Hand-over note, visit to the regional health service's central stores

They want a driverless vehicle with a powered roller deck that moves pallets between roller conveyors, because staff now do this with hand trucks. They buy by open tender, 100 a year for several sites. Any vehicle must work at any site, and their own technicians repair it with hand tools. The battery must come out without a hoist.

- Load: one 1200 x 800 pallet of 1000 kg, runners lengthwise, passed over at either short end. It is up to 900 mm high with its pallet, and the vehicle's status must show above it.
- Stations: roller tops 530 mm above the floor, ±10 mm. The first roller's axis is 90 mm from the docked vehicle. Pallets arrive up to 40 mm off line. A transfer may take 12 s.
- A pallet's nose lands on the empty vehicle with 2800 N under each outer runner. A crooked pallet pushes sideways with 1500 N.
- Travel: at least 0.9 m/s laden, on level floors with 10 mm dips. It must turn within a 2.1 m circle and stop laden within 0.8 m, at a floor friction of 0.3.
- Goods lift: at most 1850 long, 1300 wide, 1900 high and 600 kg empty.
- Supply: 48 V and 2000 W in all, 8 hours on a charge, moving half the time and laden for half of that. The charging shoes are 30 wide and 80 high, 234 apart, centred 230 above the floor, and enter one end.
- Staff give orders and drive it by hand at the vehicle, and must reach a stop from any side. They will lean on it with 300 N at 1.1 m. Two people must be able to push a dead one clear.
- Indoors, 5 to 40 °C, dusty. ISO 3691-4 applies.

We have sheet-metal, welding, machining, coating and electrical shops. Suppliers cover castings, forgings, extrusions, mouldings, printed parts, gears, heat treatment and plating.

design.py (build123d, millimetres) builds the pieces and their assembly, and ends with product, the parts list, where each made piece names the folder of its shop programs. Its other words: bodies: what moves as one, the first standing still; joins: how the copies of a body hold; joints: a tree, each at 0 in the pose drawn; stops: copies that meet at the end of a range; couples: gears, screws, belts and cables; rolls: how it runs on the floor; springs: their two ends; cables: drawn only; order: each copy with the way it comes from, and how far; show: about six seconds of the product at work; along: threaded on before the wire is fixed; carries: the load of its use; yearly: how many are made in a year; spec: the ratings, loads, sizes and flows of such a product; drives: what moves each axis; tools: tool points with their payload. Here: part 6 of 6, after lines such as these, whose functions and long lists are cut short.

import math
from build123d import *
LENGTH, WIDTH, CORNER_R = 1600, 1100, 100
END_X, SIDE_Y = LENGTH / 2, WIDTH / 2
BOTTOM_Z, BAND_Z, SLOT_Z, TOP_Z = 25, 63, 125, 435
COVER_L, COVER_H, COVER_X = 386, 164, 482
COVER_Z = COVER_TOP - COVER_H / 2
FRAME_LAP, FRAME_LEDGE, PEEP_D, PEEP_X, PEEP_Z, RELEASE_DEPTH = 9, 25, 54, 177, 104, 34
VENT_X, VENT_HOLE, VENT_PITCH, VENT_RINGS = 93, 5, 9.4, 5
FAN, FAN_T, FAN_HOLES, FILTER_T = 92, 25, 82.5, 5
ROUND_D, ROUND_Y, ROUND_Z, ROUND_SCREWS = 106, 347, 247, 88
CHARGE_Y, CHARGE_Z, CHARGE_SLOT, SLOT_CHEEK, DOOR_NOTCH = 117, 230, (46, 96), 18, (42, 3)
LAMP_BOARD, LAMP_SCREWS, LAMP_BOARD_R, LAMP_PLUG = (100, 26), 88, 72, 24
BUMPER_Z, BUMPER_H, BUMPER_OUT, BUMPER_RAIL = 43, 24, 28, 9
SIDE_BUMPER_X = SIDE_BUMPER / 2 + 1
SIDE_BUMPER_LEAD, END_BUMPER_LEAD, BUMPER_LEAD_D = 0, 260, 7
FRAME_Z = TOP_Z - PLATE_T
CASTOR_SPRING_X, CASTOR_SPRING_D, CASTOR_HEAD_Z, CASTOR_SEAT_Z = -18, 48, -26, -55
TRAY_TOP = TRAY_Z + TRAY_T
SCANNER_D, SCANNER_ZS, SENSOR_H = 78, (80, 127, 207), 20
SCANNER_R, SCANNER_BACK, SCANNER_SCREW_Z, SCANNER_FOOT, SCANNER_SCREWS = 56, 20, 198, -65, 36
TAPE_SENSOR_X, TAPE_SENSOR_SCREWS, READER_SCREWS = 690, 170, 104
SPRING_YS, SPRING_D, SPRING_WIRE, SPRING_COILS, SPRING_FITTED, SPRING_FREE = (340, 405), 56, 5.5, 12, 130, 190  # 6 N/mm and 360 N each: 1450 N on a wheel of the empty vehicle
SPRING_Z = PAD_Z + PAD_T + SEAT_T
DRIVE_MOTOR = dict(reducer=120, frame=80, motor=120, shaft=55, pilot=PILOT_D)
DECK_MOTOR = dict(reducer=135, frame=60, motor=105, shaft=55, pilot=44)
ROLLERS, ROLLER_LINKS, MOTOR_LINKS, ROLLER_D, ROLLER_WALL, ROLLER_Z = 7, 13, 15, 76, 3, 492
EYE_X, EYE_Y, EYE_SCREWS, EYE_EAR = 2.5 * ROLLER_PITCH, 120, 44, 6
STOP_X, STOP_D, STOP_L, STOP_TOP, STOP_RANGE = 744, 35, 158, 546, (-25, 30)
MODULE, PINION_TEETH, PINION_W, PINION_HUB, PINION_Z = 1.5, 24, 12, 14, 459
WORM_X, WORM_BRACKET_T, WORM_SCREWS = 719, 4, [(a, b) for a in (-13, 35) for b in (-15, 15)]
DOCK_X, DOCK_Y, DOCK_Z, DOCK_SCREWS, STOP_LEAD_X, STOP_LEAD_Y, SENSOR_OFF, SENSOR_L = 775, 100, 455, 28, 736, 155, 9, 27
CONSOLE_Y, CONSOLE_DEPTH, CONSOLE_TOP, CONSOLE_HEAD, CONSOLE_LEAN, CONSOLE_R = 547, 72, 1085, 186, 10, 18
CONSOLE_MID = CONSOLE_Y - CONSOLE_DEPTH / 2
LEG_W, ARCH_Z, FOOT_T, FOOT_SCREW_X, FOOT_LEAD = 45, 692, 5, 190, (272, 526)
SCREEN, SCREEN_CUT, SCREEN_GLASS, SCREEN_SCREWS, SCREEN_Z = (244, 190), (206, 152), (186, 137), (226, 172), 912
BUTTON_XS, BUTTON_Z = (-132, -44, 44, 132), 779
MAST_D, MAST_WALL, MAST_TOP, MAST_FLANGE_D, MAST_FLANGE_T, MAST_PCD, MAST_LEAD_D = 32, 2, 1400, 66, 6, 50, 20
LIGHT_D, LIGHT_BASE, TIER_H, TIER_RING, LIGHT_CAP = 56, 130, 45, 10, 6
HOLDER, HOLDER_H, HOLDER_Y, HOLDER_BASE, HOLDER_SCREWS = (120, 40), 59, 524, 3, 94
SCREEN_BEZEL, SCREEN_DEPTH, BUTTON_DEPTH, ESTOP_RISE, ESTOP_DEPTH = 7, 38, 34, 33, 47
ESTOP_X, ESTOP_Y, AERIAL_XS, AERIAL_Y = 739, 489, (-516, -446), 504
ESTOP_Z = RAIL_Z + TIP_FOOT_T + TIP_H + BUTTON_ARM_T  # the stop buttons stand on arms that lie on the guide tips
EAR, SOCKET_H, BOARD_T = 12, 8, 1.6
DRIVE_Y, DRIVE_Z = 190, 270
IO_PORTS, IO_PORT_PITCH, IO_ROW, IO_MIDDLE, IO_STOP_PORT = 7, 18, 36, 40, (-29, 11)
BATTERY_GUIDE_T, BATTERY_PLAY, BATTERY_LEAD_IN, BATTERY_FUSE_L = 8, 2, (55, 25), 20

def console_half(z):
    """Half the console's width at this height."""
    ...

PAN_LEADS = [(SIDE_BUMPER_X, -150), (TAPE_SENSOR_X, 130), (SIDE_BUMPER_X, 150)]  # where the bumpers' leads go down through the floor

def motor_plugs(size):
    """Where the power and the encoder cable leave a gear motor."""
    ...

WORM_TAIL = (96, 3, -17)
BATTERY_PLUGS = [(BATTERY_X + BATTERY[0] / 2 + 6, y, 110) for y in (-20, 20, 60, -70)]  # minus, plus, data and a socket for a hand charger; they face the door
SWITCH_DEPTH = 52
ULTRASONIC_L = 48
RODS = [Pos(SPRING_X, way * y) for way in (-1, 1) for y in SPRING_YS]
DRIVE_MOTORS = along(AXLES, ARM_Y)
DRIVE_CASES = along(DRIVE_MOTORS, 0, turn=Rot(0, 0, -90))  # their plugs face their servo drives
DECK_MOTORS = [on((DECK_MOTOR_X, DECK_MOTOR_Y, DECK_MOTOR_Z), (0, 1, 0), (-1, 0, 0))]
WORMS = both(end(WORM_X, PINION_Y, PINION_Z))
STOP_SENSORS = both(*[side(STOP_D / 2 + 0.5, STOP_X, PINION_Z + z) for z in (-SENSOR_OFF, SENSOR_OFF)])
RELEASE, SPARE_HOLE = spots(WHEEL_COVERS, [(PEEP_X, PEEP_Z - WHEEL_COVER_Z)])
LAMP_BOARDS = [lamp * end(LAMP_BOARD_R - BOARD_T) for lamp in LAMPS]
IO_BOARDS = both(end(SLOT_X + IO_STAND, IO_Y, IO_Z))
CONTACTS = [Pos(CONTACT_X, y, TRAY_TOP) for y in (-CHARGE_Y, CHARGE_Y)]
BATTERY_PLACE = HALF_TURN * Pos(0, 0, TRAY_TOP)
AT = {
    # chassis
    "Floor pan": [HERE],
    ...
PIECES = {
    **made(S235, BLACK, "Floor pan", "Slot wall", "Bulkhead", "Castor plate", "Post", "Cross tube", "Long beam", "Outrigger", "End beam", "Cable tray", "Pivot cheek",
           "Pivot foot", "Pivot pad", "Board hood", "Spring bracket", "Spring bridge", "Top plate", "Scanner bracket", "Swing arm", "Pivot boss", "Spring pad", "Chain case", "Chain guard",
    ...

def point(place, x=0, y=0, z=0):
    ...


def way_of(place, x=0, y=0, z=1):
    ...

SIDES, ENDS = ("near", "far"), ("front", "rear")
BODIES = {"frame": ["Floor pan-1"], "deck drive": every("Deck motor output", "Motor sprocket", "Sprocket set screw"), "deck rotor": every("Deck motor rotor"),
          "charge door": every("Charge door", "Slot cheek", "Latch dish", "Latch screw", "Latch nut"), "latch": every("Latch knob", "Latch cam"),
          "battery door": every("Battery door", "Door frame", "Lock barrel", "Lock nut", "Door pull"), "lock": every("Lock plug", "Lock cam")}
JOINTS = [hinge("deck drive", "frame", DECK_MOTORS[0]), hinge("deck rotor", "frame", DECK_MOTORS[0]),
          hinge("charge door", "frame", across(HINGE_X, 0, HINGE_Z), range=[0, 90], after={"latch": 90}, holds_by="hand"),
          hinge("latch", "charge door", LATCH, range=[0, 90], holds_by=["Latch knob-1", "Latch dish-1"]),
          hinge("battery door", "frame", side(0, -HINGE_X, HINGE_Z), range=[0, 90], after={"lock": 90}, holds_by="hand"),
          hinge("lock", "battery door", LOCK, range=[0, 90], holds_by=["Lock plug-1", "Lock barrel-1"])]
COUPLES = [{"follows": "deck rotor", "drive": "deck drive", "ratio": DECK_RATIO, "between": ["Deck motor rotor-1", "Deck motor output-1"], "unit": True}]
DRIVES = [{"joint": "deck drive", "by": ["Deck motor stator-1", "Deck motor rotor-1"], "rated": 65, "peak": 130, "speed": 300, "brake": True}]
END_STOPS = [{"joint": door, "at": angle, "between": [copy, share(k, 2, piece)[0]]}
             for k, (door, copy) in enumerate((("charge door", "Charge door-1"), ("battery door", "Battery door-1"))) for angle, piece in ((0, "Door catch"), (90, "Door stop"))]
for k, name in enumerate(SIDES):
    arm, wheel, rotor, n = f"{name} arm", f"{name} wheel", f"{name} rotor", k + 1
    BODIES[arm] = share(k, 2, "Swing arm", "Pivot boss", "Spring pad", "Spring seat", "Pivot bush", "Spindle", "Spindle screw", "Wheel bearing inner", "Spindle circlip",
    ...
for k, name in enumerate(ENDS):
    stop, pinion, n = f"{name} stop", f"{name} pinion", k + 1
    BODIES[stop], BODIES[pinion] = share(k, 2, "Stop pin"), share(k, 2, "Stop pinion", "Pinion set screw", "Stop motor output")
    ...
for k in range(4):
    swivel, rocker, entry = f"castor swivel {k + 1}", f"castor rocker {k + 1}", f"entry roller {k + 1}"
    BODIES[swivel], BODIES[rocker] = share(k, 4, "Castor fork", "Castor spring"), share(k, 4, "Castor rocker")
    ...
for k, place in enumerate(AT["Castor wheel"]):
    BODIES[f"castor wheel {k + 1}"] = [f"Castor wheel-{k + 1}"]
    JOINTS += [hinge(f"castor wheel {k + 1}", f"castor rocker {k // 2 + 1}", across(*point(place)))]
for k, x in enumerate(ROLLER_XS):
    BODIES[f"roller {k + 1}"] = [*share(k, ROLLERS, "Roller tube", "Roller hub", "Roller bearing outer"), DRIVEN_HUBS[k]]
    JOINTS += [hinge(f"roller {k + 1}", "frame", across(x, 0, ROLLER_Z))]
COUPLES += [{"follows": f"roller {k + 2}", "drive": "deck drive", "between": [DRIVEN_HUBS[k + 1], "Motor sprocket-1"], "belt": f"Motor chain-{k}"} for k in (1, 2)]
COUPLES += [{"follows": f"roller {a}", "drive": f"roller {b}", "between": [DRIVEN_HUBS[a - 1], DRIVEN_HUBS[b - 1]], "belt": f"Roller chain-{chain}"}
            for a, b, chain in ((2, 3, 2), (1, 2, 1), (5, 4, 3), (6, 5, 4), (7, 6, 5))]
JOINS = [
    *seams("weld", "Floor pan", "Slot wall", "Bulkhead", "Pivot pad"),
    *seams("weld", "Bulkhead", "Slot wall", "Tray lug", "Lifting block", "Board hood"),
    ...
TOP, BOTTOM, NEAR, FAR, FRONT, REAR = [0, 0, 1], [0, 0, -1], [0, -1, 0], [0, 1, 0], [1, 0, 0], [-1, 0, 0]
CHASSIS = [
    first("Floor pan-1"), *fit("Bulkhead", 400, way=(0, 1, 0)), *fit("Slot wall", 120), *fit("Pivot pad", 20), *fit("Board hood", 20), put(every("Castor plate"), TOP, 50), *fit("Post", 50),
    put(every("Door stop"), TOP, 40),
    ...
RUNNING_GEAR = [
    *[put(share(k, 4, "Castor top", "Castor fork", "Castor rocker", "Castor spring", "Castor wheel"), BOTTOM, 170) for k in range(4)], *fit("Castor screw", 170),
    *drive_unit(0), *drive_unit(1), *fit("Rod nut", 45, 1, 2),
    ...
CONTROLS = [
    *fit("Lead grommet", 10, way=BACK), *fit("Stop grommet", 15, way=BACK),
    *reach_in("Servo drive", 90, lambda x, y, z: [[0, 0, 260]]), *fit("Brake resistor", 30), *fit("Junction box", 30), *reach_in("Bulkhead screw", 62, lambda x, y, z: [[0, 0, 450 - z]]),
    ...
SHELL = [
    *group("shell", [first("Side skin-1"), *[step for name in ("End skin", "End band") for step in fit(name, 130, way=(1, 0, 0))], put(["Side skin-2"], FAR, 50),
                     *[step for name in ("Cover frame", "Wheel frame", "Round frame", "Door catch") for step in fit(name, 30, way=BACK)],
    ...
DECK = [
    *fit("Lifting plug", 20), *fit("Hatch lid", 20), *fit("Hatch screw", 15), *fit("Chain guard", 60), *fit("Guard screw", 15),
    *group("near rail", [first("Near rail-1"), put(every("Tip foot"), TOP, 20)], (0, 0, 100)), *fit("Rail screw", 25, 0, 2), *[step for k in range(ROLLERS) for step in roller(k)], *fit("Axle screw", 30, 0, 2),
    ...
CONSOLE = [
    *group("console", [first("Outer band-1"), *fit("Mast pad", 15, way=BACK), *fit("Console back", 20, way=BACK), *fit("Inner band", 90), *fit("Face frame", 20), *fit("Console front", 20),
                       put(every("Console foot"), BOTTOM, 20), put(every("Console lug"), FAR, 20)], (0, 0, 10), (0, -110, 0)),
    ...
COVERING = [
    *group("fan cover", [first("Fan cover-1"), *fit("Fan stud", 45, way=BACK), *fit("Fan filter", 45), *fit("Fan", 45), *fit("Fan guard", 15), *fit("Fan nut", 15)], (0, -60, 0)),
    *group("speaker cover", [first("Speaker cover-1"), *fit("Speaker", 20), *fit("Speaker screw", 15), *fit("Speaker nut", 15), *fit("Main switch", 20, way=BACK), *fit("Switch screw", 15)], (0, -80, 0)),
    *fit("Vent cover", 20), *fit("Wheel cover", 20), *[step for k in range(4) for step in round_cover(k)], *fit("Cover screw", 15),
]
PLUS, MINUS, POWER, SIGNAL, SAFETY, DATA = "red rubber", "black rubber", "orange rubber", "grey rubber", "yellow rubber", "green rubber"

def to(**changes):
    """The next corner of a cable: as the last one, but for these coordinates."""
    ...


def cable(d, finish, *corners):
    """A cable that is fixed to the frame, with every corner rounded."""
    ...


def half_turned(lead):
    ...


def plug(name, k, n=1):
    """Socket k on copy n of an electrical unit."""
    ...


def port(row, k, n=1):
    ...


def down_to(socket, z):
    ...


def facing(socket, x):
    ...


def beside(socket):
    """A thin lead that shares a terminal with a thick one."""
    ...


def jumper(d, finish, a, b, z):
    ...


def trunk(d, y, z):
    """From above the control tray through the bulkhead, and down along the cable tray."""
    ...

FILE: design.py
def from_battery(d, finish, terminal, z, *rest):
    """From a plug behind the door, back over the battery and along the cable tray."""
    return cable(d, finish, terminal, to(x=-715), to(z=360), to(x=-170), *trunk(d, terminal[1], z)[::-1], *rest)


def motor_leads(k):
    """The two cables of a wheel motor hang free from their drive to the arm."""
    leads = []
    for (d, finish, socket), at in zip(((10, POWER, 1), (6, DATA, 2)), motor_plugs(DRIVE_MOTOR)):
        inward, sag = way_of(AT["Servo drive"][k]), point(DRIVE_MOTORS[k], 110, 70, at[2] + 25)
        leads.append({"d": d, "finish": finish, "through": [["frame", plug("Servo drive", socket, k + 1), inward], ["frame", sag, BOTTOM], [f"{SIDES[k]} arm", point(DRIVE_CASES[k], *at), inward]]})
    return leads


def into_stop(k, dx, dy):
    """From the board, under the cross tube and up into the stop housing."""
    lane = 339 + 6 * k
    return port(1, k), to(x=305 + 15 * k), to(z=lane), (500, STOP_LEAD_Y + 80 + 8 * k, lane), (STOP_LEAD_X + dx, STOP_LEAD_Y + dy, lane)


def stop_sensor_lead(k, dx):
    """The lower sensor faces metal with the pin up, and goes to socket 4, "stop up"; the upper one goes to socket 3, "stop down"."""
    z = PINION_Z + (2 * k - 1) * SENSOR_OFF
    return cable(3, SIGNAL, *into_stop(4 - k, dx, -5), to(z=z), to(x=758, y=120), to(y=70), to(x=782, y=30), to(y=-80), to(x=STOP_X), point(STOP_SENSORS[k], z=SENSOR_L))


def behind_lamp(k):
    return point(LAMP_BOARDS[k], LAMP_PLUG, 0, -45), point(LAMP_BOARDS[k], LAMP_PLUG)


def fan_leads(k, fan, turn_x):
    (x, y, z), hub = port(-1, k, 2), point(fan, z=FAN_T)
    return [cable(1.6, colour, (x, y + 1.25 * way, z), to(x=turn_x - 2 * way), (hub[0] - 2 * way, -460, COVER_Z), to(y=hub[1])) for way, colour in ((1, PLUS), (-1, MINUS))]


def to_side_bumper(way):
    """Under the floor pan, and round the pivot bracket."""
    return to(z=BUMPER_Z), to(x=375, y=280 * way), to(y=480 * way), to(x=SIDE_BUMPER_X, y=515 * way), to(y=way * (SIDE_Y + BUMPER_PLUG))


def to_console_side(k, start):
    """Under the near beam and up behind the skin."""
    return start, to(z=312 + 7 * k), (482 - 9 * k, -400, 312 + 7 * k), to(y=-530 + 4 * k), to(z=402 - 8 * k)


def up_the_leg(k, start):
    dx = 5 * (k - 1)
    return *to_console_side(k, start), to(x=FOOT_LEAD[0] + dx), to(z=470), (console_half(730) - LEG_W / 2 + dx, -484 - 7 * k, 730)


ESTOP_PLUG_Z, SONAR_PLUG_X, BUMPER_PLUG = ESTOP_Z - ESTOP_DEPTH, END_X - ULTRASONIC_L, 4.5
SWITCH_POLES = [point(AT["Main switch"][0], x, 0, -SWITCH_DEPTH) for x in (-12, 12)]

BATTERY_MINUS, BATTERY_PLUS, BATTERY_DATA = point(BATTERY_PLACE, *BATTERY_PLUGS[0]), point(AT["Battery fuse"][0], z=BATTERY_FUSE_L), point(BATTERY_PLACE, *BATTERY_PLUGS[2])
STOP_PORTS = [point(board, *IO_STOP_PORT, BOARD_T) for board in IO_BOARDS]
CONTACT_POLES = [point(place, z=2 * (CHARGE_Z - TRAY_TOP) - 8) for place in CONTACTS]
DECK_PLUGS = [point(DECK_MOTORS[0], *at) for at in motor_plugs(DECK_MOTOR)]
BUTTON_BACK_Y = BUTTON_DEPTH - CONSOLE_Y
KEY_POLES = [point(RELEASE, 0, y, -RELEASE_DEPTH) for y in (4.5, -4.5)]  # the NO contact, and the two NC contacts

END_LEADS = [
    cable(4, POWER, *into_stop(2, -5, 5), to(z=PINION_Z + WORM_TAIL[1]), to(x=WORM_X + WORM_TAIL[2]), point(WORMS[0], *WORM_TAIL)),
    stop_sensor_lead(0, -5),
    stop_sensor_lead(1, 5),
    cable(4, SIGNAL, *into_stop(5, 5, 5), to(z=PINION_Z), to(x=DOCK_X), to(y=DOCK_Y + 21)),
    cable(4, SIGNAL, port(1, 6), to(x=600), *behind_lamp(1)),
    cable(4, SIGNAL, port(-1, 0), to(x=335), to(z=85), to(x=420, y=40), to(x=TAPE_SENSOR_X, y=0), to(z=BAND_Z + SOCKET_H - 1)),
    cable(4, SIGNAL, port(-1, 1), to(x=400), to(z=140), to(y=-265), to(x=440), to(z=ROUND_Z), to(x=520), to(x=580, y=-ROUND_Y), to(x=SONAR_PLUG_X)),
    cable(4, SIGNAL, port(-1, 2), to(x=415), to(z=150), to(y=-255), to(x=460), to(z=290), to(x=510), to(x=600, y=-380), *behind_lamp(0)),
    cable(4, SIGNAL, port(-1, 3), to(x=440), to(z=385), to(y=EYE_Y), to(x=EYE_X), to(z=FRAME_Z - SENSOR_H)),
    cable(4, SIGNAL, port(-1, 4), to(x=450), (500, 392, ROUND_Z - 10), to(x=620), (690, ROUND_Y, ROUND_Z), to(x=SONAR_PLUG_X)),
    cable(5, SAFETY, plug("Junction box", 0), to(x=640), *down_to((ESTOP_X, -ESTOP_Y, ESTOP_PLUG_Z), 290)),
    cable(4, SAFETY, plug("Junction box", 1), to(x=350), to(z=100), (*PAN_LEADS[0], 100), *to_side_bumper(-1)),
    cable(4, SAFETY, plug("Junction box", 2), to(x=365), to(z=115), (*PAN_LEADS[1], 115), to(z=BUMPER_Z), to(x=750, y=END_BUMPER_LEAD), to(x=END_X + BUMPER_PLUG)),
    cable(4, SAFETY, plug("Junction box", 3), to(x=380), to(z=130), (*PAN_LEADS[2], 130), *to_side_bumper(1)),
    cable(6, SAFETY, plug("Junction box", 4), to(x=395), to(z=378), to(x=470, y=420), to(x=600, z=275), *down_to(point(AT["Scanner"][0], SCANNER_R, 0, SCANNER_ZS[2] + SOCKET_H), 260)),
    cable(5, SAFETY, plug("Junction box", 5), to(x=410), to(z=395), to(x=490, y=435), to(x=600, z=300), *down_to((ESTOP_X, ESTOP_Y, ESTOP_PLUG_Z), 300)),
]

CABLES = [
    # 48 V
    from_battery(8, PLUS, BATTERY_PLUS, 275, (SWITCH_POLES[0][0], -240, 275), (SWITCH_POLES[0][0], -440, COVER_Z), SWITCH_POLES[0]),
    cable(8, PLUS, SWITCH_POLES[1], to(y=-440), (335, -240, 262), *down_to(plug("Fuse holder", 0), 262)),
    jumper(8, PLUS, plug("Fuse holder", 1), plug("Contactor", 0), 290),
    jumper(8, PLUS, plug("Contactor", 2), plug("Contactor", 0, 2), 285),
    jumper(8, PLUS, plug("Contactor", 2, 2), plug("Distribution block", 0), 285),
    from_battery(8, MINUS, BATTERY_MINUS, 262, *down_to(plug("Distribution block", 1), 262)),
    cable(9, POWER, plug("Distribution block", 2), to(z=296), (330, -85, 296), to(x=250), (180, -110, 215), (180, -DRIVE_Y, plug("Servo drive", 0)[2]), plug("Servo drive", 0)),
    cable(9, POWER, plug("Distribution block", 3), to(z=272), *trunk(9, 55, 272), to(x=-185, y=80, z=250), *facing(plug("Servo drive", 0, 2), -185)),
    cable(9, POWER, plug("Distribution block", 4), to(z=284), (330, 92, 284), to(x=250), (180, 120, 245), *facing(plug("Servo drive", 0, 3), 180)),
    jumper(4, PLUS, plug("Fuse holder", 2), plug("Converter", 0), 303),
    jumper(4, MINUS, plug("Distribution block", 5), plug("Converter", 1), 296),
    jumper(8, PLUS, CONTACT_POLES[0], plug("Contactor", 0, 3), 306),
    jumper(8, PLUS, plug("Contactor", 2, 3), plug("Fuse holder", 3), 342),
    jumper(8, MINUS, CONTACT_POLES[1], plug("Distribution block", 6), 344),
    jumper(3, PLUS, beside(plug("Contactor", 0, 2)), plug("Precharge relay", 0), 283),
    jumper(3, PLUS, beside(plug("Contactor", 2, 2)), plug("Precharge relay", 2), 280),
    jumper(4, POWER, plug("Distribution block", 7), plug("Stop converter", 2), 250),
    # motors
    *motor_leads(0),
    *motor_leads(1),
    cable(8, POWER, plug("Servo drive", 1, 3), to(x=120), to(x=20, z=375), *down_to(DECK_PLUGS[0], 375)),
    cable(6, DATA, plug("Servo drive", 2, 3), to(x=140), (20, 147, 375), *down_to(DECK_PLUGS[1], 375)),
    cable(6, POWER, plug("Servo drive", 5, 2), to(x=-205), *facing(plug("Brake resistor", 0), -205)),
    cable(6, DATA, plug("Safety controller", 5), to(z=305), (330, 98, 305), to(x=205), *facing(plug("Servo drive", 3, 3), 205)),
    cable(6, DATA, plug("Servo drive", 4, 3), to(x=190), *facing(plug("Servo drive", 3), 190)),
    cable(6, DATA, plug("Servo drive", 4), to(x=170), (110, -5, 201), (-110, -5, 201), (-195, 90, 281), *facing(plug("Servo drive", 3, 2), -195)),
    cable(4, SAFETY, plug("Safety controller", 12), to(z=357), (330, -60, 357), to(x=200), to(y=-DRIVE_Y), *facing(plug("Servo drive", 6), 200)),
    cable(4, SAFETY, plug("Safety controller", 13), to(z=338), *trunk(4, 30, 338), to(x=-155, z=260), to(y=DRIVE_Y, z=plug("Servo drive", 6, 2)[2]), plug("Servo drive", 6, 2)),
    cable(4, SIGNAL, plug("Release battery", 2), to(z=366), to(x=540), to(x=330, y=-70), to(x=215), to(y=-DRIVE_Y), *facing(plug("Servo drive", 7), 215)),
    cable(4, SIGNAL, plug("Release battery", 3), to(z=350), to(x=540), *trunk(4, -42, 350), to(x=-215, z=235), to(y=110, z=plug("Servo drive", 7, 2)[2]), to(y=DRIVE_Y), plug("Servo drive", 7, 2)),
    # 24 V and data
    cable(5, SIGNAL, plug("Converter", 2), to(z=296), to(x=530, y=-55), *down_to(plug("Safety controller", 0), 296)),
    jumper(5, SIGNAL, plug("Converter", 3), plug("Computer", 0), 265),
    cable(6, SIGNAL, plug("Converter", 4), to(z=358), (330, 296, 330), *facing(port(1, 0), 330)),
    cable(6, SIGNAL, plug("Converter", 5), to(z=314), *trunk(6, -75, 314), to(x=-190, z=305), to(y=-296), to(x=-335), *facing(port(1, 0, 2), -335)),
    cable(5, DATA, plug("Computer", 5), to(z=300), (470, 285, 300), *facing(port(1, 1), 400)),
    cable(5, DATA, plug("Computer", 6), to(z=338), *trunk(5, -88, 338), to(x=-170, z=320), to(y=-314), to(x=-325), *facing(port(1, 1, 2), -325)),
    jumper(4, SAFETY, plug("Safety controller", 1), plug("Contactor", 1), 309),
    jumper(4, SAFETY, plug("Safety controller", 2), plug("Contactor", 1, 2), 308),
    cable(8, SAFETY, plug("Safety controller", 3), to(z=366), (360, -290, 340), *facing(plug("Junction box", 6), 360)),
    cable(8, SAFETY, plug("Safety controller", 4), to(z=318), *trunk(8, 80, 318), (-172, 90, 296), to(y=290), to(x=-360), *facing(plug("Junction box", 6, 2), -360)),
    jumper(5, DATA, plug("Safety controller", 6), plug("Computer", 1), 296),
    jumper(5, DATA, plug("Computer", 2), plug("Radio", 2), 295),
    jumper(4, DATA, plug("Computer", 3), plug("Gyro", 0), 352),
    from_battery(5, DATA, BATTERY_DATA, 310, *down_to(plug("Computer", 7), 310)),
    cable(4, DATA, plug("Computer", 8), to(z=275), (460, 255, 275), to(z=110), (330, 0, 110), *down_to((0, 0, BAND_Z + SOCKET_H), 110)),
    jumper(4, SAFETY, plug("Safety controller", 10), plug("Contactor", 1, 3), 333),
    jumper(3, SAFETY, plug("Safety controller", 11), plug("Precharge relay", 1), 310),
    jumper(4, SIGNAL, plug("Converter", 6), plug("Release battery", 1), 286),
    cable(4, SIGNAL, plug("Release battery", 0), to(z=274), to(x=540, y=-225), to(x=350, y=-305, z=330), to(x=240), to(z=200), to(y=-496), to(z=KEY_POLES[0][2]), to(x=PEEP_X), KEY_POLES[0]),
    cable(4, SAFETY, plug("Safety controller", 14), to(z=378), to(x=530, y=-200), to(x=340, y=-280, z=302), to(x=252), to(z=190), to(y=-496), to(z=KEY_POLES[1][2]), to(x=PEEP_X), KEY_POLES[1]),
    cable(4, POWER, plug("Stop converter", 1), to(z=240), to(x=372), to(y=STOP_PORTS[0][1], z=STOP_PORTS[0][2]), STOP_PORTS[0]),
    cable(4, POWER, plug("Stop converter", 0), to(z=250), (260, 40, 250), *trunk(4, 40, 250)[2:], to(x=-150, z=290), to(y=-280), to(x=-345), *facing(STOP_PORTS[1], -345)),
    cable(4, SIGNAL, port(-1, 6), to(x=412), to(y=415, z=215), to(z=405), to(y=-420), (COVER_X + VENT_X, -420, COVER_Z), point(AT["Speaker"][0], z=44)),
    *fan_leads(5, AT["Fan"][1], VENT_X - COVER_X),
    *fan_leads(6, AT["Fan"][0], -440),
    # console and aerials
    cable(6, DATA, *up_the_leg(0, plug("Computer", 4)), (60, -484, 860), to(z=SCREEN_Z), point(AT["Screen"][0], 60, 0, -SCREEN_DEPTH)),
    cable(5, SIGNAL, *up_the_leg(1, plug("Safety controller", 7)), (BUTTON_XS[3] + 4, -490, BUTTON_Z), to(y=BUTTON_BACK_Y)),
    cable(5, SIGNAL, *up_the_leg(2, plug("Safety controller", 9)), (160, -495, 1030), (0, -CONSOLE_MID, 1030), to(z=MAST_TOP)),
    cable(5, SIGNAL, *to_console_side(3, plug("Safety controller", 8)), (0, -HOLDER_Y, 378), to(z=TOP_Z + HOLDER_BASE)),
    *[cable(3, colour, (a + 4, BUTTON_BACK_Y, BUTTON_Z + dz), to(y=-498), to(x=b - 4), to(y=BUTTON_BACK_Y))
      for a, b in zip(BUTTON_XS, BUTTON_XS[1:]) for dz, colour in ((4, SIGNAL), (-4, MINUS))],
    *[cable(3, MINUS, plug("Radio", k), to(z=300), to(x=440 - 8 * k, y=-290), to(y=-AERIAL_Y), to(z=368 - 6 * k), *down_to((x, -AERIAL_Y, TOP_Z - 10), 368 - 6 * k)) for k, x in enumerate(AERIAL_XS)],
    *END_LEADS,
    *map(half_turned, END_LEADS),
]

product = {
    "name": "Roller-deck automated guided vehicle",
    "yearly": 100,
    "pieces": PIECES,
    "bodies": BODIES,
    "joins": JOINS,
    "joints": JOINTS,
    "stops": END_STOPS,
    "couples": COUPLES,
    "drives": DRIVES,
    "tools": [{"on": "Top plate-1", "at": [0, 0, ROLLER_Z + ROLLER_D / 2], "payload_kg": 1000}],
    "rolls": {"along": [1, 0, 0], "wheels": [[f"{name} wheel", f"Tyre-{k + 1}"] for k, name in enumerate(SIDES)] + [[f"castor wheel {n}", f"Castor wheel-{n}"] for n in range(1, 9)]},
    "springs": [{"copy": f"Spring-{k + 1}", "from": ["frame", point(rod, z=SPRING_Z + SPRING_FITTED)], "to": [f"{SIDES[k // 2]} arm", point(rod, z=SPRING_Z)]} for k, rod in enumerate(RODS)]
    + [{"copy": f"Castor spring-{k}", "from": [f"castor swivel {k}", point(seat, z=CASTOR_HEAD_Z - CASTOR_SEAT_Z)], "to": [f"castor rocker {k}", point(seat)]} for k, seat in enumerate(AT["Castor spring"], 1)],
    # Supply rails
    #   48 V, 80 A: battery, 80 A fuse on its plus pole, main switch, fuse holder (16 mm2). The charging contacts join it through contactor 3
    #     and the holder's 80 A fuse. A flat battery is woken by a hand charger at its own socket.
    #   48 V switched, 80 A: contactors 1 and 2 in series, and the distribution block. Its fuses guard the branches: 30 A and 6 mm2 to each
    #     wheel drive, 20 A and 6 mm2 to the deck drive, 5 A and 1 mm2 to the stop converter. The precharge relay lies across contactor 2.
    #   24 V, 15 A: converter behind the holder's 15 A fuse; it feeds the safety controller, the computer, both input and output boards and the release battery.
    #   24 V switched, 5 A: stop converter; it feeds nothing but the motor bridges of the two boards.
    # Drives
    #   Wheel motors, 20 A and 45 A peak: servo drives 1 and 2. Deck motor, 11 A and 25 A peak: servo drive 3.
    #   Each has a power cable, which also carries the 24 V of its brake from the drive's brake output, and an encoder cable.
    #   One bus cable runs from the safety controller through all three drives with CAN, 24 V and both torque-off channels.
    #   The brake resistor hangs on drive 2. Stop motors, 2 A: the bridge on the board of their end.
    #   To push a dead vehicle, the key switch's NO contact lays the release battery on both wheel brakes.
    # Stop circuit
    #   Four stop buttons, six bumpers and two scanners reach the safety controller through the two junction boxes.
    #   The key switch's two NC contacts reach it by a lead of their own, one in each channel; they open before its NO contact closes.
    #     While the key is turned the stop circuit is open and can't be reset, so the drives never have power with the brakes held off.
    #   A button or a bumper drops contactors 1 and 2, and with them all five drives, and the torque-off channels; the brakes fall in and the
    #     worms hold the stop pins. A console button resets it: contactor 1 and the precharge relay close first, then contactor 2.
    #   A scanner's field has the wheel drives brake under control, with the power on; the vehicle goes on when the field has been clear for 2 s.
    #   The safety controller reads both wheel encoders from the drives: it chooses the fields by speed and direction, watches the braking ramp
    #     and the 0.3 m/s of docking, and falls back on the full stop.
    # Signals
    #   Each board, on CAN: two corner lamps, two ultrasonic heads, two stop sensors, docking link, load eye and tape sensor.
    #     Supply, stop supply, stop motor and CAN each have a plug that fits no other socket of the board; each bus socket has a suppressor array.
    #   The front board switches the annunciator; the rear one both fans, which blow filtered air in, so that no dust is drawn up from the floor.
    #   Computer: screen, radio with two aerials, gyro, tag reader, battery data.
    #   Safety controller: buttons, key switch, stack light, pendant, and the coils and mirror contacts of all three contactors.
    #   The two nodes at the ends of each CAN bus are terminated by 120 ohm in their plugs
    "cables": CABLES,
    "order": CHASSIS + RUNNING_GEAR + CONTROLS + SHELL + DECK + CONSOLE + COVERING,
    "show": [
        {"move": {"front stop": STOP_RANGE[1], "rear stop": STOP_RANGE[1]}, "seconds": 0.6},
        {"move": {"roll": 900}, "seconds": 1.8},
        {"move": {"front stop": STOP_RANGE[0]}, "seconds": 1.1},
        {"move": {"deck drive": 720, "entry roller 1": 640, "entry roller 2": 640}, "seconds": 2.4, "steady": True},
        {"move": {"front stop": STOP_RANGE[1]}, "seconds": 1.1},
        {"move": {"roll": 0}, "seconds": 1.8},
    ],
    "carries": [{"on": [f"Roller tube-{n}" for n in range(2, ROLLERS)], "newtons": 9810}],
    "spec": {"size": [LENGTH + 2 * BUMPER_OUT, WIDTH + 2 * BUMPER_OUT, MAST_TOP + LIGHT_BASE + 3 * TIER_H + 2 * TIER_RING + LIGHT_CAP], "volts": 48, "watts": 2000, "run_hours": 8,
             "loads": [{"on": "Entry roller-1", "newtons": 2800, "way": BOTTOM}, {"on": "Guide tip-1", "newtons": 1500, "way": FAR}],  # the nose of a pallet lands, and is pushed over
             "grams": 450000},
}
